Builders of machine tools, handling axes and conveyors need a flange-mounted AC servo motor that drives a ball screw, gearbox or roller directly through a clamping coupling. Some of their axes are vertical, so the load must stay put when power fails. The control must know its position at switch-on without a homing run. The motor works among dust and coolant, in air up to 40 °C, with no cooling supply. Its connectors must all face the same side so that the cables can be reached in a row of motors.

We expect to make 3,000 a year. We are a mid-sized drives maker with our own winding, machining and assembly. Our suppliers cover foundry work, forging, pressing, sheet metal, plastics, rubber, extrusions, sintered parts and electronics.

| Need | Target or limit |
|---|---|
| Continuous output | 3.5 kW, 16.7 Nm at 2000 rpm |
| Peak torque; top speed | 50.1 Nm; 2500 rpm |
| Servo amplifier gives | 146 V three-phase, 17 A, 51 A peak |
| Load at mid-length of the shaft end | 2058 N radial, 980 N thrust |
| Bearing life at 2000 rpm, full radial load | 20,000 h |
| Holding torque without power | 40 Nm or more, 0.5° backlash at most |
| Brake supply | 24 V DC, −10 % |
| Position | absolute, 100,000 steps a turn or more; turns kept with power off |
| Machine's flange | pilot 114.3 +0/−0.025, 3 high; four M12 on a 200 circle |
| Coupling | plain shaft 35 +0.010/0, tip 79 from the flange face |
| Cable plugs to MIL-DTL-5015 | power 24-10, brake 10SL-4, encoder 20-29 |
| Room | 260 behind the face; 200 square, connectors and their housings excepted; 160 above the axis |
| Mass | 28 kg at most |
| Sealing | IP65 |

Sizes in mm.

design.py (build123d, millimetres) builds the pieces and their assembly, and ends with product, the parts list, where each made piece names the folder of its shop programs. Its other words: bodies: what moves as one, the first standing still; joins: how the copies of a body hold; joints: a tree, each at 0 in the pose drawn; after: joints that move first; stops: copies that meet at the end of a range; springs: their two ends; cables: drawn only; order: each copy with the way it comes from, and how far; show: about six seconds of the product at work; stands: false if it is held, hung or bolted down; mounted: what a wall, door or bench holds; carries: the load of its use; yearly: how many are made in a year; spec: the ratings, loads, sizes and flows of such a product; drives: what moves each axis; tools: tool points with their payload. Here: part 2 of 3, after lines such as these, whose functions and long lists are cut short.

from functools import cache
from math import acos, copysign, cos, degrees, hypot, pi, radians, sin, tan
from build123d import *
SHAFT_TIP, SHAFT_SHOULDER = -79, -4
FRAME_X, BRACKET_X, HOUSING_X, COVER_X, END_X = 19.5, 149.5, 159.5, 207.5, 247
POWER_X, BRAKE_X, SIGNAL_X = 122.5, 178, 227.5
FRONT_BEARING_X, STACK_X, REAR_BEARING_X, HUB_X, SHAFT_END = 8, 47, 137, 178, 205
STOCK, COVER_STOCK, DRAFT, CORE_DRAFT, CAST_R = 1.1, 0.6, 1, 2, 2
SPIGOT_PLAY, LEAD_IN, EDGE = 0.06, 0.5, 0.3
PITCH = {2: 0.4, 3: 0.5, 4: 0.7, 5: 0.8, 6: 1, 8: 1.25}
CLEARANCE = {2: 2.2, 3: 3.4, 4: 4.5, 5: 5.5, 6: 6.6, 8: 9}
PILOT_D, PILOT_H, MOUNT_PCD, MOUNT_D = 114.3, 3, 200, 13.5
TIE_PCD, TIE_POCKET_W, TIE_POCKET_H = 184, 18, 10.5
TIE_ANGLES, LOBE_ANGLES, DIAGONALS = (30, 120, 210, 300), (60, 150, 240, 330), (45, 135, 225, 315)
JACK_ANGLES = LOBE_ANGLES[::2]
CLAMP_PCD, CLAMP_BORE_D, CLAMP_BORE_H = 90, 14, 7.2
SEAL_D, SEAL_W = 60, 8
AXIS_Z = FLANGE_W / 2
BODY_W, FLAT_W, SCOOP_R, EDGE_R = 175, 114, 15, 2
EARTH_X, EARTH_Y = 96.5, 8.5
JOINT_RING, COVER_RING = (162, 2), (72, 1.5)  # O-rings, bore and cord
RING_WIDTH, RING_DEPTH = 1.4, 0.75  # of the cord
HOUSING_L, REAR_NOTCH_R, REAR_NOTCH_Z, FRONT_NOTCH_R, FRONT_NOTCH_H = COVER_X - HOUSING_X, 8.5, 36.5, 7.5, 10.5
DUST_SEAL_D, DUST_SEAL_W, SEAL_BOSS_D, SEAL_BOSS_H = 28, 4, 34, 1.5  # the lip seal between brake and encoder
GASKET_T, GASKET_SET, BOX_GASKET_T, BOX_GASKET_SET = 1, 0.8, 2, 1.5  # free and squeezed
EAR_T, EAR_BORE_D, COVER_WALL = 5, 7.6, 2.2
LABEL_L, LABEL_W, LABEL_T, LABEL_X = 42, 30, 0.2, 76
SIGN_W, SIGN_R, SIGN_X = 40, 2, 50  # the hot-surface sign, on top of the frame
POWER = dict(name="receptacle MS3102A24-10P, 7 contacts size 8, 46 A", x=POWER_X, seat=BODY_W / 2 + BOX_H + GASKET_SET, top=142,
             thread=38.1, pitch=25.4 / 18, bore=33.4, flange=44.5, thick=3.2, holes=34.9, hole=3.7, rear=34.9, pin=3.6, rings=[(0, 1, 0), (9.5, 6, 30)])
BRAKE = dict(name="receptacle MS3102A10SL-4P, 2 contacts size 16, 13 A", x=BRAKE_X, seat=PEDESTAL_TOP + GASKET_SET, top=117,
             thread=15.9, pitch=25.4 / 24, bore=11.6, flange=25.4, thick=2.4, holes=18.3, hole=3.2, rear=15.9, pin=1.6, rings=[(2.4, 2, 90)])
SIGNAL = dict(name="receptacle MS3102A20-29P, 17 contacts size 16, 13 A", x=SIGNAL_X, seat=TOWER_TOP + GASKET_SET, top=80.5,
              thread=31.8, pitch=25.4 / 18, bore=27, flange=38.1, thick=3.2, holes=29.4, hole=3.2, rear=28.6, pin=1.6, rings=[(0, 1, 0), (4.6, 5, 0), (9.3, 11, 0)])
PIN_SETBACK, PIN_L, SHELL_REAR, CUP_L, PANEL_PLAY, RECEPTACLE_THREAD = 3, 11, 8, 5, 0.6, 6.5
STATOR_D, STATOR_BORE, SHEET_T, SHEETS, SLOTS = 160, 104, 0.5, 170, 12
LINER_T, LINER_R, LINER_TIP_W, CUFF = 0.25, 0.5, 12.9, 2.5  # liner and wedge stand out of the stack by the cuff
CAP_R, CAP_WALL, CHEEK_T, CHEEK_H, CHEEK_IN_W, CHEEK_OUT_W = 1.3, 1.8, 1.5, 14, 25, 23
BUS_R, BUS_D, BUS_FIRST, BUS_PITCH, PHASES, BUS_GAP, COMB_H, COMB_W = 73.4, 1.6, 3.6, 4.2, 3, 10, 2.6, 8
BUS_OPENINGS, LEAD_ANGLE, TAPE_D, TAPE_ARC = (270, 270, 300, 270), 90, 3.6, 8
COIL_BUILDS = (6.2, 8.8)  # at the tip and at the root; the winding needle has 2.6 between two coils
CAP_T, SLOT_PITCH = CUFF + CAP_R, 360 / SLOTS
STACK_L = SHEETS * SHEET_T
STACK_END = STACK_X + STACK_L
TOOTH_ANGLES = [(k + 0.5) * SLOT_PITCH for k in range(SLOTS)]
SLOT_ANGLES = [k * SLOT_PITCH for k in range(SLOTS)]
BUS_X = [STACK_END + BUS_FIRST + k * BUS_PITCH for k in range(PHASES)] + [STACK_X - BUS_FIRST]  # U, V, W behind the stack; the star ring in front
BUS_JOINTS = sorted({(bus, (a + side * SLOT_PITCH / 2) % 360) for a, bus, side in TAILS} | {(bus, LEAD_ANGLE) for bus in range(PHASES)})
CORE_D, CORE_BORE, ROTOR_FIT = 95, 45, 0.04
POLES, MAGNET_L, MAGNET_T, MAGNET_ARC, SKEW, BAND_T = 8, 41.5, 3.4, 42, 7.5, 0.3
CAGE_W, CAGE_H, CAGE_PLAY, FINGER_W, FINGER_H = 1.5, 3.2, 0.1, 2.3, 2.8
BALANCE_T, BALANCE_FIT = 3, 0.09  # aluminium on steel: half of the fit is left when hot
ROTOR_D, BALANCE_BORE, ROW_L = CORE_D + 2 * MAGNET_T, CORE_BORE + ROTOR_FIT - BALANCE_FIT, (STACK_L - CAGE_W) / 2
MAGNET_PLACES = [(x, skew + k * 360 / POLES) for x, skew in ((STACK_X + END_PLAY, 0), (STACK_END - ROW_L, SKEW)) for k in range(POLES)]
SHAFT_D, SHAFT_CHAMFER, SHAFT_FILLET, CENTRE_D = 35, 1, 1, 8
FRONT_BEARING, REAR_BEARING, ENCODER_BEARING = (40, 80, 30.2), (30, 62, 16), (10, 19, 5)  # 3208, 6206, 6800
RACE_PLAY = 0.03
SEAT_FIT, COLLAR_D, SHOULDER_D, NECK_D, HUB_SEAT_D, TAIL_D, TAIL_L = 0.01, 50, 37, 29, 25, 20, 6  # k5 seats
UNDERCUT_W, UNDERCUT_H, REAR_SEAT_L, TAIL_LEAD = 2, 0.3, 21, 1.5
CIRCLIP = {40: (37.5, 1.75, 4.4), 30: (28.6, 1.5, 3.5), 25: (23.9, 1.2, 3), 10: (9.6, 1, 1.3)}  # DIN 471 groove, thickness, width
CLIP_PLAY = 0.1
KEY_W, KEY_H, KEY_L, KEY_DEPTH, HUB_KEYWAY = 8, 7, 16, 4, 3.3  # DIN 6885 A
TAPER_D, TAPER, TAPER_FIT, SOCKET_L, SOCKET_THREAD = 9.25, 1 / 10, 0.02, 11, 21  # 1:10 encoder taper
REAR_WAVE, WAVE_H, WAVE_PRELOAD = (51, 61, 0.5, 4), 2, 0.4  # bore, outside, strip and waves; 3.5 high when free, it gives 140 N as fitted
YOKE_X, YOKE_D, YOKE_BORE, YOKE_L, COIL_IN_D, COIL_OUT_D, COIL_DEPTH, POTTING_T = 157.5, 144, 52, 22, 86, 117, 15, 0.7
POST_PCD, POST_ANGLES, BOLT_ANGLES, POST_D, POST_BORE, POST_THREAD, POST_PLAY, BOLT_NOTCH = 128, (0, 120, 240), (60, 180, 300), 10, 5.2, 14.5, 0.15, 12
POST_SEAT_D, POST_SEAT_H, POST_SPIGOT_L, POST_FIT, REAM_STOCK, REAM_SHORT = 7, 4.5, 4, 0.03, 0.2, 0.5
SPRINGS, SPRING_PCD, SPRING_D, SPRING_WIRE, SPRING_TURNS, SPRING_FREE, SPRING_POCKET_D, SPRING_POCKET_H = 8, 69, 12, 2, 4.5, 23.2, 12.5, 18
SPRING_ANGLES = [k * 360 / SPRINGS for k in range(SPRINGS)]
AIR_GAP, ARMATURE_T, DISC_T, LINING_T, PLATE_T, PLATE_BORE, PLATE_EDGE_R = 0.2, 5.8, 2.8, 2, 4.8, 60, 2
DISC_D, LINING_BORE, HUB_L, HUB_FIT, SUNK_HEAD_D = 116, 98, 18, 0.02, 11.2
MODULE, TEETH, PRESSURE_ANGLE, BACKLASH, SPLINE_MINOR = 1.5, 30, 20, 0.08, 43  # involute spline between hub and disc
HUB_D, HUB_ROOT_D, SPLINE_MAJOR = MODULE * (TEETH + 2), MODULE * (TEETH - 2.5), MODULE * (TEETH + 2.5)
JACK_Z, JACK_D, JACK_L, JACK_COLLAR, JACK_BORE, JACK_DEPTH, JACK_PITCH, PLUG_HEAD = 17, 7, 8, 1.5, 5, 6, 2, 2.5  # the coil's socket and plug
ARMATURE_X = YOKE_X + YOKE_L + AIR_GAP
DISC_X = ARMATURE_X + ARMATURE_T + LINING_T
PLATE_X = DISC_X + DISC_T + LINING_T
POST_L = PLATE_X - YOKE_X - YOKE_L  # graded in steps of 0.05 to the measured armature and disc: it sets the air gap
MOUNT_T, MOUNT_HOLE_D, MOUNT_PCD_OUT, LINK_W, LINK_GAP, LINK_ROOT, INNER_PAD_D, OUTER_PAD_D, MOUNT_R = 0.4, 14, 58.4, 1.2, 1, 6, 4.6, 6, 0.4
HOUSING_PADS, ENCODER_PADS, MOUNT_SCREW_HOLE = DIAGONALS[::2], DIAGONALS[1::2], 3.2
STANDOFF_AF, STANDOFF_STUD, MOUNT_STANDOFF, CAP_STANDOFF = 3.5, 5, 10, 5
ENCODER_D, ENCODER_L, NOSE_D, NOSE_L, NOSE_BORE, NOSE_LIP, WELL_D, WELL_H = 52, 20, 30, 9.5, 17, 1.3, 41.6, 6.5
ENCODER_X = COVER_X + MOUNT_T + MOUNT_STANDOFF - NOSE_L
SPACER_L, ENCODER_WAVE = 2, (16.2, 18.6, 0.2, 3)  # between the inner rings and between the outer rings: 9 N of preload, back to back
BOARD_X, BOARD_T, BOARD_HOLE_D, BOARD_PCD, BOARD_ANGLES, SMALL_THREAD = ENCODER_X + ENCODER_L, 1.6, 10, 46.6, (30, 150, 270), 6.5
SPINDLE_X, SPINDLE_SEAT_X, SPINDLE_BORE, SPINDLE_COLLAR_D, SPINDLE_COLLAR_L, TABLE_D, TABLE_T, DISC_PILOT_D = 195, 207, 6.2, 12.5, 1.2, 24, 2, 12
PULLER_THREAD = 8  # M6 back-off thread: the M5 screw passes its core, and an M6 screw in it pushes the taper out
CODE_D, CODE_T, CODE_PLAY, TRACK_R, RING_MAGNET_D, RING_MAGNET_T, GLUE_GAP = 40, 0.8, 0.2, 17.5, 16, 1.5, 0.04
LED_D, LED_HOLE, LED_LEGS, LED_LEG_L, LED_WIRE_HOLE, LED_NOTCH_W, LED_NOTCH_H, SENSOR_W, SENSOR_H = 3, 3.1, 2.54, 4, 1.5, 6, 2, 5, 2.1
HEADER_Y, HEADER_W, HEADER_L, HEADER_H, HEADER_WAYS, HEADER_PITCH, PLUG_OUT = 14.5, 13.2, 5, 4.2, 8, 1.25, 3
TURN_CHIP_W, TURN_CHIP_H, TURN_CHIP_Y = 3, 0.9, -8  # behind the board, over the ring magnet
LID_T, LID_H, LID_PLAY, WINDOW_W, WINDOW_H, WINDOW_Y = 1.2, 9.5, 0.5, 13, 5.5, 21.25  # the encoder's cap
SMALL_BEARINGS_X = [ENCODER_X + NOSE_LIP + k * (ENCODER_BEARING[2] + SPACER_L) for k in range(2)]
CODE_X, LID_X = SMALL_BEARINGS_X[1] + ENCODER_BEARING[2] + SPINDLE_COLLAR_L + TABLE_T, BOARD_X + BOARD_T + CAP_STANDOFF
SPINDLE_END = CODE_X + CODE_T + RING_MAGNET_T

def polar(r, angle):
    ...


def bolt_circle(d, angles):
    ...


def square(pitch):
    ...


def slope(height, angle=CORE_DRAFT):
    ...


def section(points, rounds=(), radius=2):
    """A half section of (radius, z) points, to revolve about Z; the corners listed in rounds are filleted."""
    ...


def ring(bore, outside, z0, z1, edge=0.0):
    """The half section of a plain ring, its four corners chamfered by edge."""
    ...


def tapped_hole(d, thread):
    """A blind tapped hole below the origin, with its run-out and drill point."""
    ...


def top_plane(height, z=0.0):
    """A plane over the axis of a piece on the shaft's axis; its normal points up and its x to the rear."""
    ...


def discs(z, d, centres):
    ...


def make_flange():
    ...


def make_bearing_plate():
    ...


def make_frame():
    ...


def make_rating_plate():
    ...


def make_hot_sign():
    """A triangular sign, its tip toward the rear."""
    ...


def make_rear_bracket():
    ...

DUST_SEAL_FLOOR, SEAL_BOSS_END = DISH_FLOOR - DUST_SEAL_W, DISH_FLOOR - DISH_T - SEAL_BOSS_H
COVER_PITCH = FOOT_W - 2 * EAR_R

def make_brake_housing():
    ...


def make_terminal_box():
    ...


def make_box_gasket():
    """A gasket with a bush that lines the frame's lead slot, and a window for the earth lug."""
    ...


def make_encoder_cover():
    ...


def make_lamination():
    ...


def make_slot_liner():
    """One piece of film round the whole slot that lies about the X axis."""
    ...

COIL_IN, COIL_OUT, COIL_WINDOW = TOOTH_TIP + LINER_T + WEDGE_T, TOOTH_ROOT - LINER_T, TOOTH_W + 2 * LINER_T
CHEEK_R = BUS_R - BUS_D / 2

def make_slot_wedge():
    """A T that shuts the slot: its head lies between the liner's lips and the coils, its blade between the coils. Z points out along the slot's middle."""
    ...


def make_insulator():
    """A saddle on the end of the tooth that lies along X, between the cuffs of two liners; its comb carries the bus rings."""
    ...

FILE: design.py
def make_stator_coil():
    """The coil on the tooth that lies along X."""
    # 72 turns, drawn as their envelope
    with BuildPart() as part:
        for r, build in zip((COIL_IN, COIL_OUT), COIL_BUILDS):
            with BuildSketch(Plane.YZ.offset(r)):
                RectangleRounded(COIL_WINDOW + 2 * build, STACK_L + 2 * (CAP_T + build), CAP_R + build)
        loft(ruled=True)
        with BuildSketch(Plane.YZ):
            RectangleRounded(COIL_WINDOW, STACK_L + 2 * CAP_T, CAP_R)
        extrude(amount=STATOR_D, mode=Mode.SUBTRACT)
        fillet(part.faces().sort_by(Axis.X)[-1].inner_wires()[0].edges(), LINER_R)
    return part.part


def make_bus_ring():
    with BuildPart() as part:
        with BuildSketch(Plane.XZ):
            with Locations((BUS_R, 0)):
                Circle(BUS_D / 2)
        revolve(axis=Axis.Z, revolution_arc=360 - BUS_GAP)
    return part.part


def make_joint_tape():
    """The wrap over one soldered joint of a bus ring."""
    with BuildPart() as part:
        with BuildSketch(Plane.XZ):
            with Locations((BUS_R, 0)):
                Circle(TAPE_D / 2)
                Circle(BUS_D / 2, mode=Mode.SUBTRACT)
        revolve(axis=Axis.Z, revolution_arc=TAPE_ARC)
    return part.part


# ---------------------------------------------------------------- shaft and rotor
REAR_SEAT_END = REAR_BEARING_X + REAR_SEAT_L
# each step: diameter, and the station at which it ends
SHAFT_STEPS = [(SHAFT_D, SHAFT_SHOULDER), (FRONT_BEARING[0] + SEAT_FIT, FRONT_BEARING_X + FRONT_BEARING[2]), (COLLAR_D, STACK_X - BALANCE_T),
               (CORE_BORE + ROTOR_FIT, STACK_END + BALANCE_T + LEAD_IN), (SHOULDER_D, REAR_BEARING_X), (REAR_BEARING[0] + SEAT_FIT, REAR_SEAT_END),
               (NECK_D, HUB_X), (HUB_SEAT_D + HUB_FIT, SHAFT_END - TAIL_L), (TAIL_D, SHAFT_END)]
# each clip: shaft size, the face that it retains, and the side of that face on which it lies
SHAFT_CLIPS = [(FRONT_BEARING[0], FRONT_BEARING_X, -1), (REAR_BEARING[0], REAR_BEARING_X + REAR_BEARING[2], 1), (HUB_SEAT_D, HUB_X + HUB_L, 1)]
SPINDLE_CLIP = (ENCODER_BEARING[0], SMALL_BEARINGS_X[0], -1)
KEY_X = HUB_X + HUB_L / 2


def clip_groove(size, face, side):
    """Root diameter and the two stations of a circlip's groove."""
    root, thick, _ = CIRCLIP[size]
    return root, *sorted((face, face + side * (thick + CLIP_PLAY)))


def shaft_grooves():
    """Circlip grooves, and the undercuts at the ground shoulders."""
    (_, _), (front, collar_from), (_, collar_to), (core, _), (_, rear_from), (rear, _), (_, hub_from), (hub, _), _ = SHAFT_STEPS
    undercuts = [(front, collar_from - UNDERCUT_W), (core, collar_to), (rear, rear_from), (hub, hub_from)]
    return [clip_groove(*clip) for clip in SHAFT_CLIPS] + [(round(d - 2 * UNDERCUT_H, 1), x, x + UNDERCUT_W) for d, x in undercuts]


def shaft_line(steps):
    """The shaft's outline from tip to tail, with a lead-in on every step."""
    line = [(steps[0][0] / 2 - SHAFT_CHAMFER, SHAFT_TIP), (steps[0][0] / 2, SHAFT_TIP + SHAFT_CHAMFER)]
    for (d, x), (after, _) in zip(steps, steps[1:]):
        if after > d:
            line += [(d / 2, x), (after / 2 - LEAD_IN, x), (after / 2, x + LEAD_IN)]
        elif d - after > 3 * LEAD_IN:
            line += [(d / 2, x - LEAD_IN), (d / 2 - LEAD_IN, x), (after / 2, x)]
        else:
            line += [(d / 2, x - LEAD_IN), (after / 2, x)]
    return line + [(steps[-1][0] / 2, SHAFT_END - TAIL_LEAD), (steps[-1][0] / 2 - LEAD_IN, SHAFT_END)]


SOCKET = [(TAPER_D / 2, SHAFT_END), ((TAPER_D - TAPER * SOCKET_L) / 2, SHAFT_END - SOCKET_L)]


def make_shaft():
    with BuildPart() as part:
        centre = [(0, SHAFT_TIP + CENTRE_D / 2 / tan(radians(30))), (CENTRE_D / 2, SHAFT_TIP)]
        revolve(section([*centre, *shaft_line(SHAFT_STEPS), *SOCKET, (0, SOCKET[-1][1])], (4,), SHAFT_FILLET), Axis.Z)
        for root, x0, x1 in shaft_grooves():
            revolve(ring(root, COLLAR_D + 1, x0, x1), Axis.Z, mode=Mode.SUBTRACT)
        with BuildSketch(top_plane(HUB_SEAT_D / 2 - KEY_DEPTH, KEY_X)):
            SlotOverall(KEY_L, KEY_W)
        extrude(amount=KEY_H, mode=Mode.SUBTRACT)
        with Locations((0, 0, SHAFT_END)):
            add(tapped_hole(5, SOCKET_THREAD), mode=Mode.SUBTRACT)
    return part.part


def make_rotor_core():
    with BuildPart() as part:
        revolve(ring(CORE_BORE, CORE_D, 0, STACK_L, LEAD_IN), Axis.Z)
    return part.part


def make_magnet_cage():
    """A ring between the two rows of magnets; its fingers set their pitch and their skew."""
    bore, between = CORE_D + CAGE_PLAY, (MAGNET_ARC + 360 / POLES) / 2
    with BuildPart() as part:
        revolve(ring(bore, bore + 2 * CAGE_H, -CAGE_W / 2, CAGE_W / 2), Axis.Z)
        for side, skew in ((-1, 0), (1, SKEW)):
            with BuildSketch(Plane.XY.offset(side * CAGE_W / 2)):
                with PolarLocations((bore + CAGE_H) / 2, POLES, between + skew):
                    Rectangle(FINGER_H, FINGER_W)
            extrude(amount=side * (ROW_L - CAGE_PLAY / 2), taper=DRAFT / 2)
    return part.part


def make_balance_ring():
    with BuildPart() as part:
        revolve(ring(BALANCE_BORE, ROTOR_D, 0, BALANCE_T, LEAD_IN / 2), Axis.Z)
    return part.part


def make_magnet():
    with BuildPart() as part:
        revolve(ring(CORE_D + GLUE_GAP, ROTOR_D, 0, MAGNET_L), Axis.Z, MAGNET_ARC)
    return part.part


def make_magnet_band():
    with BuildPart() as part:
        revolve(ring(ROTOR_D, ROTOR_D + 2 * BAND_T, -BALANCE_T, STACK_L + BALANCE_T), Axis.Z)
    return part.part


# ---------------------------------------------------------------- brake
def make_brake_yoke():
    with BuildPart() as part:
        revolve(ring(YOKE_BORE, YOKE_D, 0, YOKE_L, LEAD_IN), Axis.Z)
        revolve(ring(COIL_IN_D, COIL_OUT_D, YOKE_L - COIL_DEPTH, YOKE_L), Axis.Z, mode=Mode.SUBTRACT)
        with Locations((0, 0, YOKE_L)):
            with Locations(*bolt_circle(SPRING_PCD, SPRING_ANGLES)):
                Hole(SPRING_POCKET_D / 2, SPRING_POCKET_H)
            with Locations(*bolt_circle(POST_PCD, BOLT_ANGLES)):
                Hole(CLEARANCE[6] / 2)
            with Locations(*bolt_circle(POST_PCD, POST_ANGLES)):
                add(tapped_hole(5, POST_THREAD), mode=Mode.SUBTRACT)
                Hole((POST_SEAT_D - REAM_STOCK) / 2, POST_SEAT_H + REAM_SHORT)
                CounterSinkHole(POST_SEAT_D / 2, POST_SEAT_D / 2 + EDGE, POST_SEAT_H, 90)
        with Locations(top_plane(YOKE_D / 2, JACK_Z)):
            Hole(JACK_D / 2, (YOKE_D - COIL_OUT_D) / 2 + 1)
    return part.part


def brake_coil_section():
    return ring(COIL_IN_D + 2 * POTTING_T, COIL_OUT_D - 2 * POTTING_T, 0, COIL_DEPTH - 2 * POTTING_T)


def make_brake_coil():
    # 630 turns, drawn as their envelope
    with BuildPart() as part:
        revolve(brake_coil_section(), Axis.Z)
    return part.part


def make_potting():
    with BuildPart() as part:
        revolve(ring(COIL_IN_D, COIL_OUT_D, 0, COIL_DEPTH - POTTING_T), Axis.Z)
        revolve(brake_coil_section(), Axis.Z, mode=Mode.SUBTRACT)
        with Locations(top_plane(COIL_OUT_D / 2, JACK_Z - YOKE_L + COIL_DEPTH)):  # the leads' way to the socket
            Hole(JACK_BORE / 2, 2)
    return part.part


def jack_section():
    """The keyed section of the coil's plug, at the mouth of its socket."""
    with BuildSketch(Plane.XY.offset(JACK_COLLAR)) as sketch:
        Circle(JACK_BORE / 2)
        with Locations((0, JACK_BORE - 0.7)):
            Rectangle(JACK_BORE, JACK_BORE, mode=Mode.SUBTRACT)
    return sketch.sketch


def make_coil_socket():
    with BuildPart() as part:
        revolve(ring(0, JACK_D - GLUE_GAP, -JACK_L, 0), Axis.Z)
        revolve(ring(0, JACK_D + JACK_COLLAR, 0, JACK_COLLAR), Axis.Z)
        extrude(jack_section(), -JACK_DEPTH, mode=Mode.SUBTRACT)
    return part.part


def make_coil_plug():
    with BuildPart() as part:
        revolve(ring(0, JACK_D, JACK_COLLAR, JACK_COLLAR + PLUG_HEAD), Axis.Z)
        extrude(jack_section(), -JACK_DEPTH)
    return part.part


def notched_disc(bore):
    """A brake plate with open notches for the yoke's screws."""
    with BuildSketch() as sketch:
        Circle(YOKE_D / 2)
        with Locations(*[Rot(0, 0, a) for a in BOLT_ANGLES]), Locations((POST_PCD / 2 + BOLT_NOTCH / 2, 0)):
            SlotCenterToCenter(BOLT_NOTCH, BOLT_NOTCH, mode=Mode.SUBTRACT)
        fillet([v for v in sketch.vertices() if hypot(v.X, v.Y) > YOKE_D / 2 - 0.01 and abs(v.Y) > 0.01], PLATE_EDGE_R)
        Circle(bore / 2, mode=Mode.SUBTRACT)
    return sketch.sketch


def make_armature():
    with BuildPart() as part:
        extrude(notched_disc(YOKE_BORE), ARMATURE_T)
        with Locations(*bolt_circle(POST_PCD, POST_ANGLES)):
            Hole(POST_D / 2)
    return part.part


def make_brake_plate():
    with BuildPart() as part:
        extrude(notched_disc(PLATE_BORE), PLATE_T)
        with Locations((0, 0, PLATE_T)), Locations(*bolt_circle(POST_PCD, POST_ANGLES)):
            CounterSinkHole(CLEARANCE[5] / 2, SUNK_HEAD_D / 2, counter_sink_angle=90)
    return part.part


def spline_outline(root_d, tip_d, backlash=0.0):
    """Involute teeth, the first on the X axis: the hub's section, or the hole in the disc."""
    pitch, angle = MODULE * TEETH / 2, radians(PRESSURE_ANGLE)
    base, involute = pitch * cos(angle), lambda a: tan(a) - a
    half = lambda r: degrees((pi * MODULE / 2 - backlash) / (2 * pitch) + involute(angle) - involute(acos(base / r)))
    radii = (max(base, root_d / 2), pitch, tip_d / 2)
    with BuildSketch() as tooth:
        with BuildLine():
            flanks = [ThreePointArc(*[polar(r, side * half(r)) for r in radii]) for side in (1, -1)]
            ThreePointArc(flanks[0] @ 1, (tip_d / 2, 0), flanks[1] @ 1)
            Polyline(flanks[0] @ 0, (0, 0), flanks[1] @ 0)
        make_face()
    with BuildSketch() as sketch:
        Circle(root_d / 2)
        with PolarLocations(0, TEETH):
            add(tooth.sketch)
    return sketch.sketch


def make_brake_disc():
    with BuildPart() as part:
        extrude(discs(0, DISC_D, [(0, 0)]), DISC_T)
        extrude(spline_outline(SPLINE_MINOR, SPLINE_MAJOR), DISC_T, mode=Mode.SUBTRACT)
    return part.part


def make_brake_lining():
    with BuildPart() as part:
        revolve(ring(LINING_BORE, DISC_D, 0, LINING_T), Axis.Z)
    return part.part


def make_brake_hub():
    with BuildPart() as part:
        revolve(ring(HUB_SEAT_D, HUB_D, 0, HUB_L, LEAD_IN), Axis.Z)
        extrude(spline_outline(HUB_ROOT_D, HUB_D, BACKLASH), HUB_L, mode=Mode.INTERSECT)
        with BuildSketch():
            Rectangle(HUB_SEAT_D / 2 + HUB_KEYWAY, KEY_W, align=(Align.MIN, Align.CENTER))
        extrude(amount=HUB_L, mode=Mode.SUBTRACT)
    return part.part


def post_line():
    """The post's outline from its spigot, which is pressed into the yoke, to the end that carries the plate."""
    spigot, body = (POST_SEAT_D + POST_FIT) / 2, (POST_D - POST_PLAY) / 2
    return [(spigot - EDGE, -POST_SPIGOT_L), (spigot, EDGE - POST_SPIGOT_L), (spigot, 0), (body, 0), (body, POST_L - LEAD_IN), (body - LEAD_IN, POST_L)]


def make_brake_post():
    with BuildPart() as part:
        revolve(section([(POST_BORE / 2, -POST_SPIGOT_L), *post_line(), (POST_BORE / 2, POST_L)]), Axis.Z)
    return part.part


def make_brake_spring():
    # a coil, drawn as its envelope
    with BuildPart() as part:
        revolve(ring(SPRING_D - 2 * SPRING_WIRE, SPRING_D, 0, SPRING_POCKET_H + AIR_GAP), Axis.Z)
    return part.part


# ---------------------------------------------------------------- encoder
ENCODER_OUTSIDE = [(NOSE_D / 2 - EDGE, 0), (NOSE_D / 2, EDGE), (NOSE_D / 2, NOSE_L), (ENCODER_D / 2 - EDGE, NOSE_L), (ENCODER_D / 2, NOSE_L + EDGE),
                   (ENCODER_D / 2, ENCODER_L - EDGE), (ENCODER_D / 2 - EDGE, ENCODER_L)]
ENCODER_SEAT_R = (ENCODER_BEARING[1] + GLUE_GAP) / 2
ENCODER_INSIDE = [(WELL_D / 2, ENCODER_L), (WELL_D / 2, ENCODER_L - WELL_H), (ENCODER_SEAT_R + EDGE, ENCODER_L - WELL_H),
                  (ENCODER_SEAT_R, ENCODER_L - WELL_H - EDGE), (ENCODER_SEAT_R, NOSE_LIP), (NOSE_BORE / 2, NOSE_LIP), (NOSE_BORE / 2, 0)]
LED_WIRES = [(BOARD_PCD / 2, side * LED_LEGS / 2) for side in (1, -1)]


def make_encoder_body():
    with BuildPart() as part:
        revolve(section(ENCODER_OUTSIDE + ENCODER_INSIDE), Axis.Z)
        with Locations((TRACK_R, 0)):
            Hole(LED_HOLE / 2)
        with Locations(*LED_WIRES):
            Hole(LED_WIRE_HOLE / 2)
        with BuildSketch(Plane.XY.offset(ENCODER_L)):  # room for the solder joints of the LED's wires
            with Locations((BOARD_PCD / 2, 0)):
                Rectangle(2 * LED_NOTCH_W, LED_NOTCH_W)
        extrude(amount=-LED_NOTCH_H, mode=Mode.SUBTRACT)
        with Locations(*[(x, y, ENCODER_L) for x, y in bolt_circle(BOARD_PCD, BOARD_ANGLES)]):
            add(tapped_hole(2, SMALL_THREAD), mode=Mode.SUBTRACT)
        with Locations(*[Location((x, y, NOSE_L), (180, 0, 0)) for x, y in bolt_circle(BOARD_PCD, ENCODER_PADS)]):
            add(tapped_hole(2, SMALL_THREAD), mode=Mode.SUBTRACT)
    return part.part


def spindle_line():
    """The encoder shaft's outline by stations, from its taper to the pilot of the code disc."""
    taper = lambda x: (TAPER_D + TAPER_FIT + TAPER * (x - SHAFT_END)) / 2
    seat, table, collar = (ENCODER_BEARING[0] + SEAT_FIT / 2) / 2, CODE_X - TABLE_T, CODE_X - TABLE_T - SPINDLE_COLLAR_L
    return [(taper(SPINDLE_X) - EDGE, SPINDLE_X), (taper(SPINDLE_X + EDGE), SPINDLE_X + EDGE), (taper(SPINDLE_SEAT_X), SPINDLE_SEAT_X), (seat, SPINDLE_SEAT_X + 2 * EDGE),
            (seat, collar), (SPINDLE_COLLAR_D / 2, collar), (SPINDLE_COLLAR_D / 2, table), (TABLE_D / 2, table), (TABLE_D / 2, CODE_X),
            (DISC_PILOT_D / 2, CODE_X), (DISC_PILOT_D / 2, SPINDLE_END - EDGE), (DISC_PILOT_D / 2 - EDGE, SPINDLE_END)]


def make_encoder_shaft():
    line = [(r, x - SPINDLE_X) for r, x in spindle_line()]
    root, x0, x1 = clip_groove(*SPINDLE_CLIP)
    with BuildPart() as part:
        revolve(section([(SPINDLE_BORE / 2, PULLER_THREAD), (6 / 2, PULLER_THREAD), (6 / 2, 0), *line, (SPINDLE_BORE / 2, line[-1][1])]), Axis.Z)
        revolve(ring(root, TABLE_D, x0 - SPINDLE_X, x1 - SPINDLE_X), Axis.Z, mode=Mode.SUBTRACT)
    return part.part


def spring_mount_outline():
    """A floating plate that hangs on the housing by two links along X and carries the encoder on two along Y: stiff against turning, soft in every other way."""
    inner, outer = polar(BOARD_PCD / 2, 45)[0], polar(MOUNT_PCD_OUT / 2, 45)[0]
    wide, high = inner - LINK_W / 2 - LINK_GAP, outer - LINK_W / 2 - LINK_GAP
    pads = [(INNER_PAD_D, CLEARANCE[2], bolt_circle(BOARD_PCD, ENCODER_PADS)), (OUTER_PAD_D, MOUNT_SCREW_HOLE, bolt_circle(MOUNT_PCD_OUT, HOUSING_PADS))]
    with BuildSketch() as sketch:
        Rectangle(2 * wide, 2 * high)
        with PolarLocations(0, 2):  # the links' roots
            with Locations((wide, high)):
                Rectangle(LINK_GAP, LINK_ROOT, align=(Align.MIN, Align.MAX))
            with Locations((wide, -high)):
                Rectangle(LINK_ROOT, LINK_GAP, align=(Align.MAX, Align.MAX))
        with Locations(*bolt_circle(BOARD_PCD, ENCODER_PADS)):
            Circle(INNER_PAD_D / 2 + LINK_GAP, mode=Mode.SUBTRACT)
        with PolarLocations(0, 2):  # the links
            with Locations((inner, -inner)):
                Rectangle(LINK_W, inner + high, align=(Align.CENTER, Align.MIN))
            with Locations((-outer, -outer)):
                Rectangle(outer + wide, LINK_W, align=(Align.MIN, Align.CENTER))
        fillet(sketch.vertices(), MOUNT_R)
        for pad, hole, centres in pads:
            with Locations(*centres):
                Circle(pad / 2)
                Circle(hole / 2, mode=Mode.SUBTRACT)
        Circle(MOUNT_HOLE_D / 2, mode=Mode.SUBTRACT)
    return sketch.sketch


def make_spring_mount():
    with BuildPart() as part:
        extrude(spring_mount_outline(), MOUNT_T)
    return part.part


def make_encoder_board():
    with BuildPart() as part:
        with BuildSketch():
            Circle(ENCODER_D / 2)
            Circle(BOARD_HOLE_D / 2, mode=Mode.SUBTRACT)
            with Locations(*bolt_circle(BOARD_PCD, BOARD_ANGLES)):
                Circle(CLEARANCE[2] / 2, mode=Mode.SUBTRACT)
        extrude(amount=BOARD_T)
    return part.part


def make_encoder_cap():
    """A cap over the board and the turning screw head; the origin is the underside of its roof, and the plug passes its window."""
    mouth = (ENCODER_D + LID_PLAY) / 2
    top = mouth - slope(LID_H, DRAFT)
    with BuildPart() as part:
        revolve(section([(0, -LID_H), (mouth + LID_T, -LID_H), (top + LID_T, LID_T), (0, LID_T)], (2,), LID_T + EDGE), Axis.Z)
        revolve(section([(0, -LID_H), (mouth, -LID_H), (top, 0), (0, 0)], (2,), EDGE), Axis.Z, mode=Mode.SUBTRACT)
        with BuildSketch():
            with Locations((0, WINDOW_Y)):
                RectangleRounded(WINDOW_W, WINDOW_H, LID_T)
            with Locations(*bolt_circle(BOARD_PCD, BOARD_ANGLES)):
                Circle(CLEARANCE[2] / 2)
        extrude(amount=LID_T, mode=Mode.SUBTRACT)
    return part.part


# ---------------------------------------------------------------- bought parts, to their catalogue sizes
def make_ring(bore, outside, length):
    with BuildPart() as part:
        revolve(ring(bore, outside, 0, length), Axis.Z)
    return part.part


def ball_track(bore, outside, width, rows, play=0.0):
    """The half section of the rows of balls."""
    with BuildSketch(Plane.XZ) as sketch:
        with GridLocations(0, 0.42 * width, 1, rows), Locations(((bore + outside) / 4, width / 2)):
            Circle(0.14 * (outside - bore) + play)
    return sketch.sketch


def make_bearing_inner(bore, outside, width, rows=1):
    """The inner ring with the balls."""
    with BuildPart() as part:
        revolve(ring(bore, bore + 0.32 * (outside - bore), 0, width, (outside - bore) / 40), Axis.Z)
        if rows:
            revolve(ball_track(bore, outside, width, rows), Axis.Z)
    return part.part


def make_bearing_outer(bore, outside, width, rows=1):
    """The outer ring with its two seals."""
    with BuildPart() as part:
        revolve(ring(outside - 0.3 * (outside - bore), outside, 0, width, (outside - bore) / 40), Axis.Z)
        revolve(ring(bore + 0.32 * (outside - bore) + 0.2, outside - 0.2 * (outside - bore), width / 18, width * 17 / 18), Axis.Z)
        if rows:
            revolve(ball_track(bore, outside, width, rows, RACE_PLAY), Axis.Z, mode=Mode.SUBTRACT)
    return part.part


def make_shaft_seal():
    """Lip seal 40 x 60 x 8 to DIN 3760, its open side at z = 0."""
    r, out = FRONT_BEARING[0] / 2, SEAL_D / 2
    with BuildPart() as part:
        revolve(section([(out, 0), (out, SEAL_W - 0.8), (out - 0.4, SEAL_W), (r + 1, SEAL_W), (r + 1, 5), (r - 0.2, 2.4), (r + 1, 1), (r + 3.6, 1), (r + 3.6, 3.4),
                         (r + 2.6, 4.6), (r + 2.6, SEAL_W - 2), (out - 2, SEAL_W - 2), (out - 2, 0)]), Axis.Z)
    return part.part


def make_dust_seal():
    """Springless lip seal 20 x 28 x 4, its open side at z = 0."""
    r, out = TAIL_D / 2, DUST_SEAL_D / 2
    with BuildPart() as part:
        revolve(section([(out, 0), (out, DUST_SEAL_W), (r + 0.6, DUST_SEAL_W), (r + 0.6, 2.8), (r - 0.15, 1.2), (r + 0.6, 0.6), (r + 1.5, 2.8), (out - 1.2, 2.8), (out - 1.2, 0)]), Axis.Z)
    return part.part

def make_o_ring(bore, cord):
    with BuildPart() as part:
        Torus((bore + cord) / 2, cord / 2)
    return part.part


def make_circlip(size):
    root, thick, width = CIRCLIP[size]
    eye = root / 2 + 0.7 * width
    with BuildPart() as part:
        with BuildSketch():
            with Locations((0, -width / 4)):
                Circle(root / 2 + 0.75 * width)
            with GridLocations(1.8 * width, 0, 2, 1), Locations((0, eye - 0.1 * width)):
                Circle(0.7 * width)
                Circle(0.28 * width, mode=Mode.SUBTRACT)
            Circle(root / 2, mode=Mode.SUBTRACT)
            with Locations((0, eye)):
                Rectangle(0.6 * width, 4 * width, mode=Mode.SUBTRACT)
        extrude(amount=thick)
    return part.part


def make_wave_spring(bore, outside, strip, waves, height):
    # free it is half as high again or more; drawn nearly as it sits
    lift, count = (height + WAVE_PRELOAD - strip) / 2, 12 * waves
    rims = [Edge.make_spline([(*polar(d / 2, 360 * k / count), lift * (1 - cos(radians(360 * waves * k / count)))) for k in range(count)], periodic=True)
            for d in (bore, outside)]
    with BuildPart() as part:
        add(Solid.extrude(Face.make_surface_from_curves(*rims), (0, 0, strip)))
    return part.part


def make_key():
    with BuildPart() as part:
        with BuildSketch():
            SlotOverall(KEY_L, KEY_W)
        extrude(amount=KEY_H)
    return part.part


CAP_HEAD = {3: (5.5, 2.5), 4: (7, 3), 5: (8.5, 4), 6: (10, 5), 8: (13, 6)}  # ISO 4762: head and socket
PAN_HEAD = {2: (4, 1.6), 3: (5.6, 2.4)}  # ISO 7045: head and height
WASHER = {3: (6.2, 1.5), 4: (8, 1), 5: (10, 1), 6: (11, 3), 8: (14.8, 2)}  # captive washers: outside and thickness


def shank(d, length):
    tip = min(0.12 * d, 0.6)
    return [(0, -length), (d / 2 - tip, -length), (d / 2, tip - length), (d / 2, 0)]


def make_cap_screw(d, length, washer=False):
    """Socket cap screw; the origin is the face that bears on the work, which is the washer's if it has one."""
    (head, socket), (outside, thick) = CAP_HEAD[d], WASHER[d] if washer else (0, 0)
    under = [(outside / 2, 0), (outside / 2, thick - 0.2), (head / 2 - 0.4, thick - 0.2), (head / 2 - 0.4, thick)] if washer else []
    with BuildPart() as part:
        revolve(section([*shank(d, length - thick), *under, (head / 2, thick), (head / 2, thick + 0.9 * d), (0.45 * head, thick + d), (0, thick + d)]), Axis.Z)
        with BuildSketch(Plane.XY.offset(thick + d)):
            RegularPolygon(socket / 2, 6, major_radius=False)
        extrude(amount=-0.55 * d, mode=Mode.SUBTRACT)
    return part.part


def make_pan_screw(d, length):
    head, high = PAN_HEAD[d]
    with BuildPart() as part:
        revolve(section([*shank(d, length), (head / 2, 0), (head / 2, high), (0, high)], (5,), high / 2), Axis.Z)
        with BuildSketch(Plane.XY.offset(high)):
            Rectangle(0.55 * head, 0.22 * d)
            Rectangle(0.22 * d, 0.55 * head)
        extrude(amount=-0.6 * high, mode=Mode.SUBTRACT)
    return part.part


def make_standoff(length):
    """Hexagon standoff M2, male and female; the origin is its shoulder."""
    with BuildPart() as part:
        with BuildSketch():
            RegularPolygon(STANDOFF_AF / 2, 6, major_radius=False, rotation=30)
        extrude(amount=length)
        revolve(section([*shank(2, STANDOFF_STUD), (0, 0)]), Axis.Z)
        with Locations((0, 0, length)):
            Hole(2 / 2, standoff_thread(length))
    return part.part


def standoff_thread(length):
    return min(length - 1, STANDOFF_STUD)


def make_sunk_screw(length):
    cone = (SUNK_HEAD_D - 5) / 2
    with BuildPart() as part:
        revolve(section([*shank(5, length)[:-1], (5 / 2, -cone), (SUNK_HEAD_D / 2, 0), (0, 0)]), Axis.Z)
        with BuildSketch():
            RegularPolygon(3 / 2, 6, major_radius=False)
        extrude(amount=-2.2, mode=Mode.SUBTRACT)
    return part.part


def contacts(kind):
    return [polar(r, start + 360 * k / count) for r, count, start in kind["rings"] for k in range(count)]


def insert_top(kind):
    return kind["top"] - kind["seat"] - PIN_SETBACK - PIN_L


def make_receptacle_shell(kind):
    """The origin is the underside of the square flange."""
    r, bore, high, pitch, thick = kind["thread"] / 2, kind["bore"] / 2, kind["top"] - kind["seat"], kind["pitch"], kind["thick"]
    root, turns = r - 0.55 * pitch, int((high - thick - 3.5) / pitch)
    start = high - 1 - turns * pitch
    # the coupling thread as plain rings
    thread = [point for k in range(turns) for point in ((root, start + k * pitch), (r, start + (k + 0.4) * pitch), (r, start + (k + 0.6) * pitch))]
    with BuildPart() as part:
        with BuildSketch():
            RectangleRounded(kind["flange"], kind["flange"], (kind["flange"] - kind["holes"]) / 2 - 1)
            Circle(bore, mode=Mode.SUBTRACT)
            with Locations(*square(kind["holes"])):
                Circle(kind["hole"] / 2, mode=Mode.SUBTRACT)
        extrude(amount=thick)
        revolve(section([(bore, -SHELL_REAR), (kind["rear"] / 2, -SHELL_REAR), (kind["rear"] / 2, thick), (root, thick), *thread, (root, high - 1), (root - 0.3, high), (bore, high)]), Axis.Z)
        with BuildSketch(Plane.XY.offset(insert_top(kind))):  # polarising key
            with Locations((-bore, 0)):
                Rectangle(2, kind["bore"] / 16 + 0.6)
        extrude(amount=PIN_L + 2)
    return part.part


def make_receptacle_insert(kind):
    with BuildPart() as part:
        with BuildSketch(Plane.XY.offset(-SHELL_REAR)):
            Circle(kind["bore"] / 2)
            with Locations(*contacts(kind)):
                Circle(kind["pin"] / 2, mode=Mode.SUBTRACT)
        extrude(amount=SHELL_REAR + insert_top(kind))
    return part.part


def make_contact(kind):
    r, tip = kind["pin"] / 2, insert_top(kind) + PIN_L
    with BuildPart() as part:
        revolve(section([(0, -SHELL_REAR - CUP_L), (r + 0.6, -SHELL_REAR - CUP_L), (r + 0.6, -SHELL_REAR), (r, -SHELL_REAR), (r, tip), (0, tip)], (4,), 0.9 * r), Axis.Z)
    return part.part


def make_receptacle_gasket(kind):
    with BuildPart() as part:
        with BuildSketch():
            RectangleRounded(kind["flange"], kind["flange"], (kind["flange"] - kind["holes"]) / 2 - 1)
            Circle(kind["rear"] / 2 + 0.1, mode=Mode.SUBTRACT)
            with Locations(*square(kind["holes"])):
                Circle(kind["hole"] / 2, mode=Mode.SUBTRACT)
        extrude(amount=GASKET_T)
    return part.part


LUG_T, LUG_L, LUG_BARREL = 0.8, 12, 5


def make_earth_lug():
    with BuildPart() as part:
        with BuildSketch():
            Circle(4)
            Rectangle(LUG_L, 3, align=(Align.MIN, Align.CENTER))
            Circle(4.3 / 2, mode=Mode.SUBTRACT)
        extrude(amount=LUG_T)
        with BuildSketch(Plane.YZ.offset(LUG_L)):
            with Locations((0, LUG_BARREL / 2 + 0.1)):
                Circle(LUG_BARREL / 2)
        extrude(amount=-LUG_L / 2)
    return part.part


def make_led():
    with BuildPart() as part:
        revolve(section([(0, 0), (1.9, 0), (1.9, 1), (LED_D / 2, 1), (LED_D / 2, 5.2), (0, 5.2)], (4,), 1.45), Axis.Z)
        with BuildSketch():
            with GridLocations(0, LED_LEGS, 1, 2):
                Rectangle(0.5, 0.5)
        extrude(amount=-LED_LEG_L)
    return part.part


def make_sensor():
    with BuildPart() as part:
        Box(SENSOR_W, SENSOR_W, SENSOR_H, align=(Align.CENTER, Align.CENTER, Align.MAX))
    return part.part


def make_turn_chip():
    with BuildPart() as part:
        Box(TURN_CHIP_W, TURN_CHIP_W, TURN_CHIP_H, align=(Align.CENTER, Align.CENTER, Align.MIN))
    return part.part


def plug_section(y):
    """The plug's keyed section, across the way in."""
    with BuildSketch(Plane.XZ.offset(-y)) as sketch:
        with Locations((0, HEADER_H / 2 - 0.2)):
            Rectangle(HEADER_W - 2, HEADER_H - 1.6)
        with Locations((0, HEADER_H - 0.9)):
            Rectangle(4, 0.8)
    return sketch.sketch


def make_header():
    with BuildPart() as part:
        Box(HEADER_W, HEADER_L, HEADER_H, align=(Align.CENTER, Align.CENTER, Align.MIN))
        extrude(plug_section(HEADER_L / 2), HEADER_L - 1, mode=Mode.SUBTRACT)
    return part.part


def make_plug():
    with BuildPart() as part:
        extrude(plug_section(HEADER_L / 2 + PLUG_OUT), HEADER_L - 1 + PLUG_OUT)
    return part.part


# ---------------------------------------------------------------- places
def on_axis(x, turn=0.0, at=(0, 0)):
    """For a piece drawn along Z: at station x, turned about the shaft, or beside the axis at the point at."""
    return Location(Plane((x, 0, AXIS_Z), x_dir=(0, 1, 0), z_dir=(1, 0, 0))) * Rot(0, 0, turn) * Pos(*at)


def on_top(x, height, at=(0, 0)):
    return Pos(x + at[0], at[1], AXIS_Z + height)


def clip_place(size, face, side):
    return on_axis(face if side > 0 else face - CIRCLIP[size][1])


FLIP = Rot(180, 0, 0)
RING_LIFT = RING_DEPTH / 2
GASKET_DROP = (GASKET_T + GASKET_SET) / 2

if __name__ == "__main__":
    lamination, insulator, liner, coil, bus_ring = make_lamination(), make_insulator(), make_slot_liner(), make_stator_coil(), make_bus_ring()
    magnet, balance_ring, lining, post, spring = make_magnet(), make_balance_ring(), make_brake_lining(), make_brake_post(), make_brake_spring()
    joint_ring, small_inner, small_outer = make_o_ring(*JOINT_RING), make_bearing_inner(*ENCODER_BEARING, 0), make_bearing_outer(*ENCODER_BEARING, 0)
    power_pin, brake_pin, signal_pin = make_contact(POWER), make_contact(BRAKE), make_contact(SIGNAL)
    flange_screw, clamp_screw, box_screw = make_cap_screw(8, 30, True), make_cap_screw(5, 40, True), make_cap_screw(3, 40, True)
    bracket_screw, housing_screw, yoke_screw, cover_screw = make_cap_screw(8, 30), make_cap_screw(8, 65), make_cap_screw(6, 35, True), make_cap_screw(4, 10)
    plate_screw, receptacle_screw, signal_screw = make_sunk_screw(30), make_pan_screw(3, 8), make_cap_screw(3, 8)
    mount_screw, small_screw, mount_standoff, cap_standoff = make_pan_screw(3, 5), make_pan_screw(2, 4), make_standoff(MOUNT_STANDOFF), make_standoff(CAP_STANDOFF)
    wedge, tape = make_slot_wedge(), make_joint_tape()
    joint_sink, cover_sink = RING_LIFT * JOINT_RING[1], RING_LIFT * COVER_RING[1]
    spacer_x = SMALL_BEARINGS_X[0] + ENCODER_BEARING[2]
    assembly = Compound(children=[
        on_axis(0) * make_flange(),  # Flange-1
        on_axis(FRAME_X) * make_frame(),  # Frame-1
        on_axis(BRACKET_X) * make_rear_bracket(),  # Rear bracket-1
        on_axis(HOUSING_X) * make_brake_housing(),  # Brake housing-1
        on_axis(COVER_X) * make_encoder_cover(),  # Encoder cover-1
        on_top(POWER_X, BODY_W / 2) * make_terminal_box(),  # Terminal box-1
        on_top(POWER_X, BODY_W / 2 - (BOX_GASKET_T - BOX_GASKET_SET) / 2) * make_box_gasket(),  # Box gasket-1
        Location((LABEL_X, BODY_W / 2, AXIS_Z), (-90, 0, 0)) * make_rating_plate(),  # Rating plate-1
        on_top(SIGN_X, BODY_W / 2) * make_hot_sign(),  # Hot sign-1
        *[on_axis(x) * joint_ring for x in (FRAME_X - joint_sink, BRACKET_X + joint_sink, HOUSING_X - joint_sink)],  # Joint O-ring
        on_axis(COVER_X - cover_sink) * make_o_ring(*COVER_RING),  # Cover O-ring-1
        on_axis(-PILOT_H) * make_shaft_seal(),  # Shaft seal-1
        *[on_axis(TIE_POCKET_H, at=p) * FLIP * flange_screw for p in bolt_circle(TIE_PCD, TIE_ANGLES)],  # Flange screw
        *[on_axis(HOUSING_X, at=p) * bracket_screw for p in bolt_circle(TIE_PCD, JACK_ANGLES)],  # Bracket screw
        *[on_axis(HOUSING_X + REAR_NOTCH_Z, at=p) * housing_screw for p in bolt_circle(TIE_PCD, TIE_ANGLES)],  # Housing screw
        *[on_axis(COVER_X + EAR_T, at=p) * cover_screw for p in square(COVER_PITCH)],  # Cover screw
        *[on_axis(STACK_X + k * SHEET_T) * lamination for k in range(SHEETS)],  # Lamination
        *[on_axis(STACK_X + STACK_L / 2, a) * liner for a in SLOT_ANGLES],  # Slot liner
        *[on_axis(x, a) * Rot(flip, 0, 0) * insulator for x, flip in ((STACK_X, 180), (STACK_END, 0)) for a in TOOTH_ANGLES],  # Insulator
        *[on_axis(STACK_X + STACK_L / 2, a) * coil for a in TOOTH_ANGLES],  # Stator coil
        *[on_axis(STACK_X + STACK_L / 2, a) * Rot(0, 90, 0) * wedge for a in SLOT_ANGLES],  # Slot wedge
        *[on_axis(x, a + BUS_GAP / 2) * bus_ring for x, a in zip(BUS_X, BUS_OPENINGS)],  # Bus ring
        *[on_axis(BUS_X[bus], a - TAPE_ARC / 2) * tape for bus, a in BUS_JOINTS],  # Joint tape
        on_axis(0) * make_shaft(),  # Shaft-1
        on_axis(STACK_X) * make_rotor_core(),  # Rotor core-1
        on_axis(STACK_X + STACK_L / 2) * make_magnet_cage(),  # Magnet cage-1
        *[on_axis(x, angle) * magnet for x, angle in MAGNET_PLACES],  # Magnet
        on_axis(STACK_X) * make_magnet_band(),  # Magnet band-1
        *[on_axis(x) * balance_ring for x in (STACK_X - BALANCE_T, STACK_END)],  # Balance ring
        on_axis(FRONT_BEARING_X) * make_bearing_inner(*FRONT_BEARING, 2),  # Front bearing inner-1
        on_axis(FRONT_BEARING_X) * make_bearing_outer(*FRONT_BEARING, 2),  # Front bearing outer-1
        clip_place(*SHAFT_CLIPS[0]) * make_circlip(FRONT_BEARING[0]),  # Front circlip-1
        on_axis(FRONT_BEARING_X + FRONT_BEARING[2]) * make_bearing_plate(),  # Bearing plate-1
        *[on_axis(CLAMP_BORE_H - PILOT_H, at=p) * FLIP * clamp_screw for p in bolt_circle(CLAMP_PCD, DIAGONALS)],  # Bearing plate screw
        on_axis(REAR_BEARING_X) * make_bearing_inner(*REAR_BEARING),  # Rear bearing inner-1
        on_axis(REAR_BEARING_X) * make_bearing_outer(*REAR_BEARING),  # Rear bearing outer-1
        clip_place(*SHAFT_CLIPS[1]) * make_circlip(REAR_BEARING[0]),  # Rear circlip-1
        on_axis(REAR_BEARING_X + REAR_BEARING[2] - WAVE_PRELOAD / 2) * make_wave_spring(*REAR_WAVE, WAVE_H),  # Wave spring-1
        on_top(KEY_X, HUB_SEAT_D / 2 - KEY_DEPTH) * make_key(),  # Hub key-1
        on_axis(HUB_X, 90) * make_brake_hub(),  # Brake hub-1
        clip_place(*SHAFT_CLIPS[2]) * make_circlip(HUB_SEAT_D),  # Hub circlip-1
        on_axis(YOKE_X) * make_brake_yoke(),  # Brake yoke-1
        on_axis(YOKE_X + YOKE_L - COIL_DEPTH) * make_brake_coil(),  # Brake coil-1
        on_axis(YOKE_X + YOKE_L - COIL_DEPTH) * make_potting(),  # Coil potting-1
        on_top(YOKE_X + JACK_Z, YOKE_D / 2) * make_coil_socket(),  # Coil socket-1
        on_top(YOKE_X + JACK_Z, YOKE_D / 2) * make_coil_plug(),  # Coil plug-1
        *[on_axis(YOKE_X + YOKE_L, at=p) * yoke_screw for p in bolt_circle(POST_PCD, BOLT_ANGLES)],  # Yoke screw
        *[on_axis(YOKE_X + YOKE_L - SPRING_POCKET_H, at=p) * spring for p in bolt_circle(SPRING_PCD, SPRING_ANGLES)],  # Brake spring
        *[on_axis(YOKE_X + YOKE_L, at=p) * post for p in bolt_circle(POST_PCD, POST_ANGLES)],  # Brake post
        on_axis(ARMATURE_X) * make_armature(),  # Armature-1
        on_axis(DISC_X, 90) * make_brake_disc(),  # Brake disc-1
        *[on_axis(x) * lining for x in (DISC_X - LINING_T, DISC_X + DISC_T)],  # Brake lining
        on_axis(PLATE_X) * make_brake_plate(),  # Brake plate-1
        *[on_axis(PLATE_X + PLATE_T, at=p) * plate_screw for p in bolt_circle(POST_PCD, POST_ANGLES)],  # Brake plate screw
        on_axis(HOUSING_X + DUST_SEAL_FLOOR) * make_dust_seal(),  # Dust seal-1
        on_axis(ENCODER_X) * make_encoder_body(),  # Encoder body-1
        on_axis(SPINDLE_X) * make_encoder_shaft(),  # Encoder shaft-1
        *[on_axis(x) * small_inner for x in SMALL_BEARINGS_X],  # Encoder bearing inner
        *[on_axis(x) * small_outer for x in SMALL_BEARINGS_X],  # Encoder bearing outer
        on_axis(spacer_x) * make_ring(ENCODER_BEARING[0] + GLUE_GAP, SPINDLE_COLLAR_D, SPACER_L),  # Encoder spacer-1
        on_axis(spacer_x - WAVE_PRELOAD / 2) * make_wave_spring(*ENCODER_WAVE, SPACER_L),  # Encoder wave spring-1
        clip_place(*SPINDLE_CLIP) * make_circlip(ENCODER_BEARING[0]),  # Encoder circlip-1
        on_axis(CODE_X) * make_ring(DISC_PILOT_D + CODE_PLAY, CODE_D, CODE_T),  # Code disc-1
        on_axis(CODE_X + CODE_T) * make_ring(DISC_PILOT_D + GLUE_GAP, RING_MAGNET_D, RING_MAGNET_T),  # Turn magnet-1
        on_axis(SPINDLE_END) * make_cap_screw(5, 40),  # Taper screw-1
        on_axis(ENCODER_X + NOSE_L - 1, at=(TRACK_R, 0)) * make_led(),  # Encoder LED-1
        on_axis(BOARD_X) * make_encoder_board(),  # Encoder board-1
        on_axis(BOARD_X, at=(TRACK_R, 0)) * make_sensor(),  # Photo sensor-1
        on_axis(BOARD_X + BOARD_T, at=(0, TURN_CHIP_Y)) * make_turn_chip(),  # Turn chip-1
        on_axis(BOARD_X + BOARD_T, at=(0, HEADER_Y)) * make_header(),  # Encoder header-1
        on_axis(BOARD_X + BOARD_T, at=(0, HEADER_Y)) * make_plug(),  # Encoder plug-1
        *[on_axis(BOARD_X + BOARD_T, a, (BOARD_PCD / 2, 0)) * cap_standoff for a in BOARD_ANGLES],  # Cap standoff
        on_axis(LID_X) * make_encoder_cap(),  # Encoder cap-1
        *[on_axis(LID_X + LID_T, at=p) * small_screw for p in bolt_circle(BOARD_PCD, BOARD_ANGLES)],  # Encoder screw
        *[on_axis(ENCODER_X + NOSE_L, a, (BOARD_PCD / 2, 0)) * FLIP * mount_standoff for a in ENCODER_PADS],  # Mount standoff
        on_axis(COVER_X) * make_spring_mount(),  # Spring mount-1
        *[on_axis(COVER_X, at=p) * FLIP * small_screw for p in bolt_circle(BOARD_PCD, ENCODER_PADS)],  # Encoder screw
        *[on_axis(COVER_X + MOUNT_T, at=p) * mount_screw for p in bolt_circle(MOUNT_PCD_OUT, HOUSING_PADS)],  # Mount screw
        on_top(POWER_X, POWER["seat"]) * make_receptacle_shell(POWER),  # Power shell-1
        on_top(POWER_X, POWER["seat"]) * make_receptacle_insert(POWER),  # Power insert-1
        *[on_top(POWER_X, POWER["seat"], p) * power_pin for p in contacts(POWER)],  # Power contact
        on_top(POWER_X, POWER["seat"] - GASKET_DROP) * make_receptacle_gasket(POWER),  # Power gasket-1
        *[on_top(POWER_X, POWER["seat"] + POWER["thick"], p) * box_screw for p in square(POWER["holes"])],  # Box screw
        on_top(EARTH_X, BODY_W / 2, (0, EARTH_Y)) * make_earth_lug(),  # Earth lug-1
        on_top(EARTH_X, BODY_W / 2 + LUG_T, (0, EARTH_Y)) * make_cap_screw(4, 8, True),  # Earth screw-1
        on_top(BRAKE_X, BRAKE["seat"]) * make_receptacle_shell(BRAKE),  # Brake shell-1
        on_top(BRAKE_X, BRAKE["seat"]) * make_receptacle_insert(BRAKE),  # Brake insert-1
        *[on_top(BRAKE_X, BRAKE["seat"], p) * brake_pin for p in contacts(BRAKE)],  # Brake contact
        on_top(BRAKE_X, BRAKE["seat"] - GASKET_DROP) * make_receptacle_gasket(BRAKE),  # Brake gasket-1
        on_top(SIGNAL_X, SIGNAL["seat"]) * make_receptacle_shell(SIGNAL),  # Signal shell-1
        on_top(SIGNAL_X, SIGNAL["seat"]) * make_receptacle_insert(SIGNAL),  # Signal insert-1
        *[on_top(SIGNAL_X, SIGNAL["seat"], p) * signal_pin for p in contacts(SIGNAL)],  # Signal contact
        on_top(SIGNAL_X, SIGNAL["seat"] - GASKET_DROP) * make_receptacle_gasket(SIGNAL),  # Signal gasket-1
        *[on_top(BRAKE_X, BRAKE["seat"] + BRAKE["thick"], p) * receptacle_screw for p in square(BRAKE["holes"])],  # Receptacle screw
        *[on_top(SIGNAL_X, SIGNAL["seat"] + SIGNAL["thick"], p) * signal_screw for p in square(SIGNAL["holes"])],  # Signal screw
    ])


# ---------------------------------------------------------------- the product
def copies(name, first, last=None):
    """Names of copies 1 to first, or first to last."""
    return [f"{name}-{k}" for k in (range(1, first + 1) if last is None else range(first, last + 1))]


def made(folder, material, finish, **more):
    return {"folder": folder, "material": material, "finish": finish, **more}


def bought(name, material, finish, **more):
    return {"bought": name, "material": material, "finish": finish, **more}


def sems(d, length, washer="spring washer", finish="blackened steel"):
    thread = {"male": True, "d": d, "pitch": PITCH[d], "from": [0, 0, 0], "to": [0, 0, WASHER[d][1] - length]}
    return bought(f"socket cap screw M{d}x{length} with captive {washer}", "alloy steel 42CrMo4", finish, threads=[thread])


def screw(name, finish="blackened steel"):
    return {"bought": name, "finish": finish}


def standoff(length):
    thread = {"d": 2, "pitch": PITCH[2]}
    return bought(f"hexagon standoff M2x{length}, male and female", "brass C360", "nickel",
                  threads=[{"male": True, **thread, "from": [0, 0, 0], "to": [0, 0, -STANDOFF_STUD]},
                           {"male": False, **thread, "from": [0, 0, length], "to": [0, 0, length - standoff_thread(length)]}])


def receptacle(label, kind, grams):
    return {f"{label} shell": bought(kind["name"], "aluminium 6061-T6", "#2c2e26 paint", grams=grams),
            f"{label} insert": bought(kind["name"], "bakelite", "black plastic"),
            f"{label} contact": bought(kind["name"], "brass C360", "silver"),
            f"{label} gasket": bought(f"flange gasket MIL-DTL-5015, {kind['flange']} square", "rubber NBR", "black rubber")}


def receptacle_parts(label, kind):
    return [f"{label} shell-1", f"{label} insert-1", *copies(f"{label} contact", len(contacts(kind)))]


def point(x, at=(0, 0), turn=0.0):
    return [round(v, 2) for v in on_axis(x, turn, at).position]


def way(angle):
    return [0, *(round(v, 4) for v in polar(1, angle))]


def wire(d, colour, *stops):
    return {"d": d, "finish": f"{colour} plastic" if colour != "copper" else colour, "through": [["housing", p, heading] for p, heading in stops]}


def cup(kind, k):
    x, y = contacts(kind)[k]
    return point(kind["x"] + x, (y, kind["seat"] - SHELL_REAR - CUP_L))


def lead(d, colour, *corners):
    """A wire that runs straight from corner to corner, and rounds each at three diameters' radius."""
    corners, radius = [Vector(*c) for c in corners], 3 * d
    ways = [(b - a).normalized() for a, b in zip(corners, corners[1:])]
    stops = [(corners[0], ways[0])]
    for corner, come, go in zip(corners[1:], ways, ways[1:]):
        reach = radius * tan(radians(come.get_angle(go) / 2))
        stops += [(corner - come * reach, come), (corner + (go - come).normalized() * (hypot(reach, radius) - radius), come + go), (corner + go * reach, go)]
    end = (corners[-1], ways[-1])
    stops = stops[:1] + [b for a, b in zip(stops, stops[1:]) if min((b[0] - a[0]).length, (b[0] - end[0]).length) > d / 20] + [end]
    return wire(d, colour, *[([round(v, 4) for v in p], [round(v, 4) for v in heading.normalized()]) for p, heading in stops])


def under(kind, corners):
    """Points under a receptacle, each given along the shaft and across it from the receptacle's axis, and by its height over the shaft."""
    return [point(kind["x"] + x, (y, z)) for x, y, z in corners]


def into_cup(kind, k, height):
    return *under(kind, [(*contacts(kind)[k], height)]), cup(kind, k)


def put(names, side, travel):
    return {"put": [names] if isinstance(names, str) else names, "from": side, "travel": travel}


def wound(name, how="wound"):
    return {"put": [name], "in_place": how}


PAINT = "#23272a paint"
FRONT, REAR, UP, DOWN = [-1, 0, 0], [1, 0, 0], [0, 0, 1], [0, 0, -1]
PHASE_LEAD_D, BRAKE_LEAD_D, TAIL_WIRE_D, TAIL_Y, TAIL_H, SIGNAL_BEND, SIGNAL_SAG = 3, 1.2, 1, 13.5, 7, 2.7, 30
# the power leads lie in one coil in the box, 50 mm or more of each, so that the receptacle lifts clear: colour, side on the ring, corners, contact, last height
PHASE_LEADS = [("red", -3, [(10, -1.5, 90.5), (-20, 8, 92.5), (-24.5, -30, 99.5)], 1, 88.5),
               ("white", 3, [(17, 2, 91), (-9.5, -15.5, 91), (-26.5, -3, 93.5)], 2, 96),
               ("black", -3, [(12, 1.5, 85.5), (14.5, 11.5, 97), (-12, 25.5, 85)], 3, 99.5)]
LUG_H = BODY_W / 2 + LUG_BARREL / 2 + 0.1
EARTH_LEAD = [(EARTH_X + LUG_L - POWER_X, EARTH_Y, LUG_H), (-10.5, EARTH_Y, LUG_H), (18.5, 19, 114.5), (17, -23.5, 84)], 4, 98.5
# the brake's pigtail is 41 mm long and coils in the pedestal, away from the armature: side on the plug, corners
PIGTAIL = [(1, [(0, 7, 80.5), (6, 2.5, 82.5), (-1, -7.5, 82), (-9.5, 3, 81)]), (-1, [(4.5, 2, 81.5), (3.5, -8.5, 79), (-7.5, -4.5, 79), (-2.5, 6.5, 81)])]
PIGTAIL_FROM, PIGTAIL_TO = 79, 85
SIGNAL_WIRES = list(zip((14, 5, 16, 0, 6, 2, 7, 8), ("red", "black", "orange", "blue", "violet", "yellow", "green", "grey")))  # contact, colour
PLUG_TOP = HEADER_Y + HEADER_L / 2 + PLUG_OUT
in_jack = lambda side, height: point(YOKE_X + JACK_Z, (side * JACK_PITCH / 2, height))


def tail(tooth, bus, side):
    """One end of a coil, from its outer face to its joint on a bus ring."""
    face = STACK_END if bus < PHASES else STACK_X
    start = point(face + max(-TAIL_H, min(TAIL_H, BUS_X[bus] - face)), (COIL_OUT, side * TAIL_Y), tooth)
    return lead(TAIL_WIRE_D, "copper", start, point(BUS_X[bus], (CHEEK_R, 0), tooth + side * SLOT_PITCH / 2))
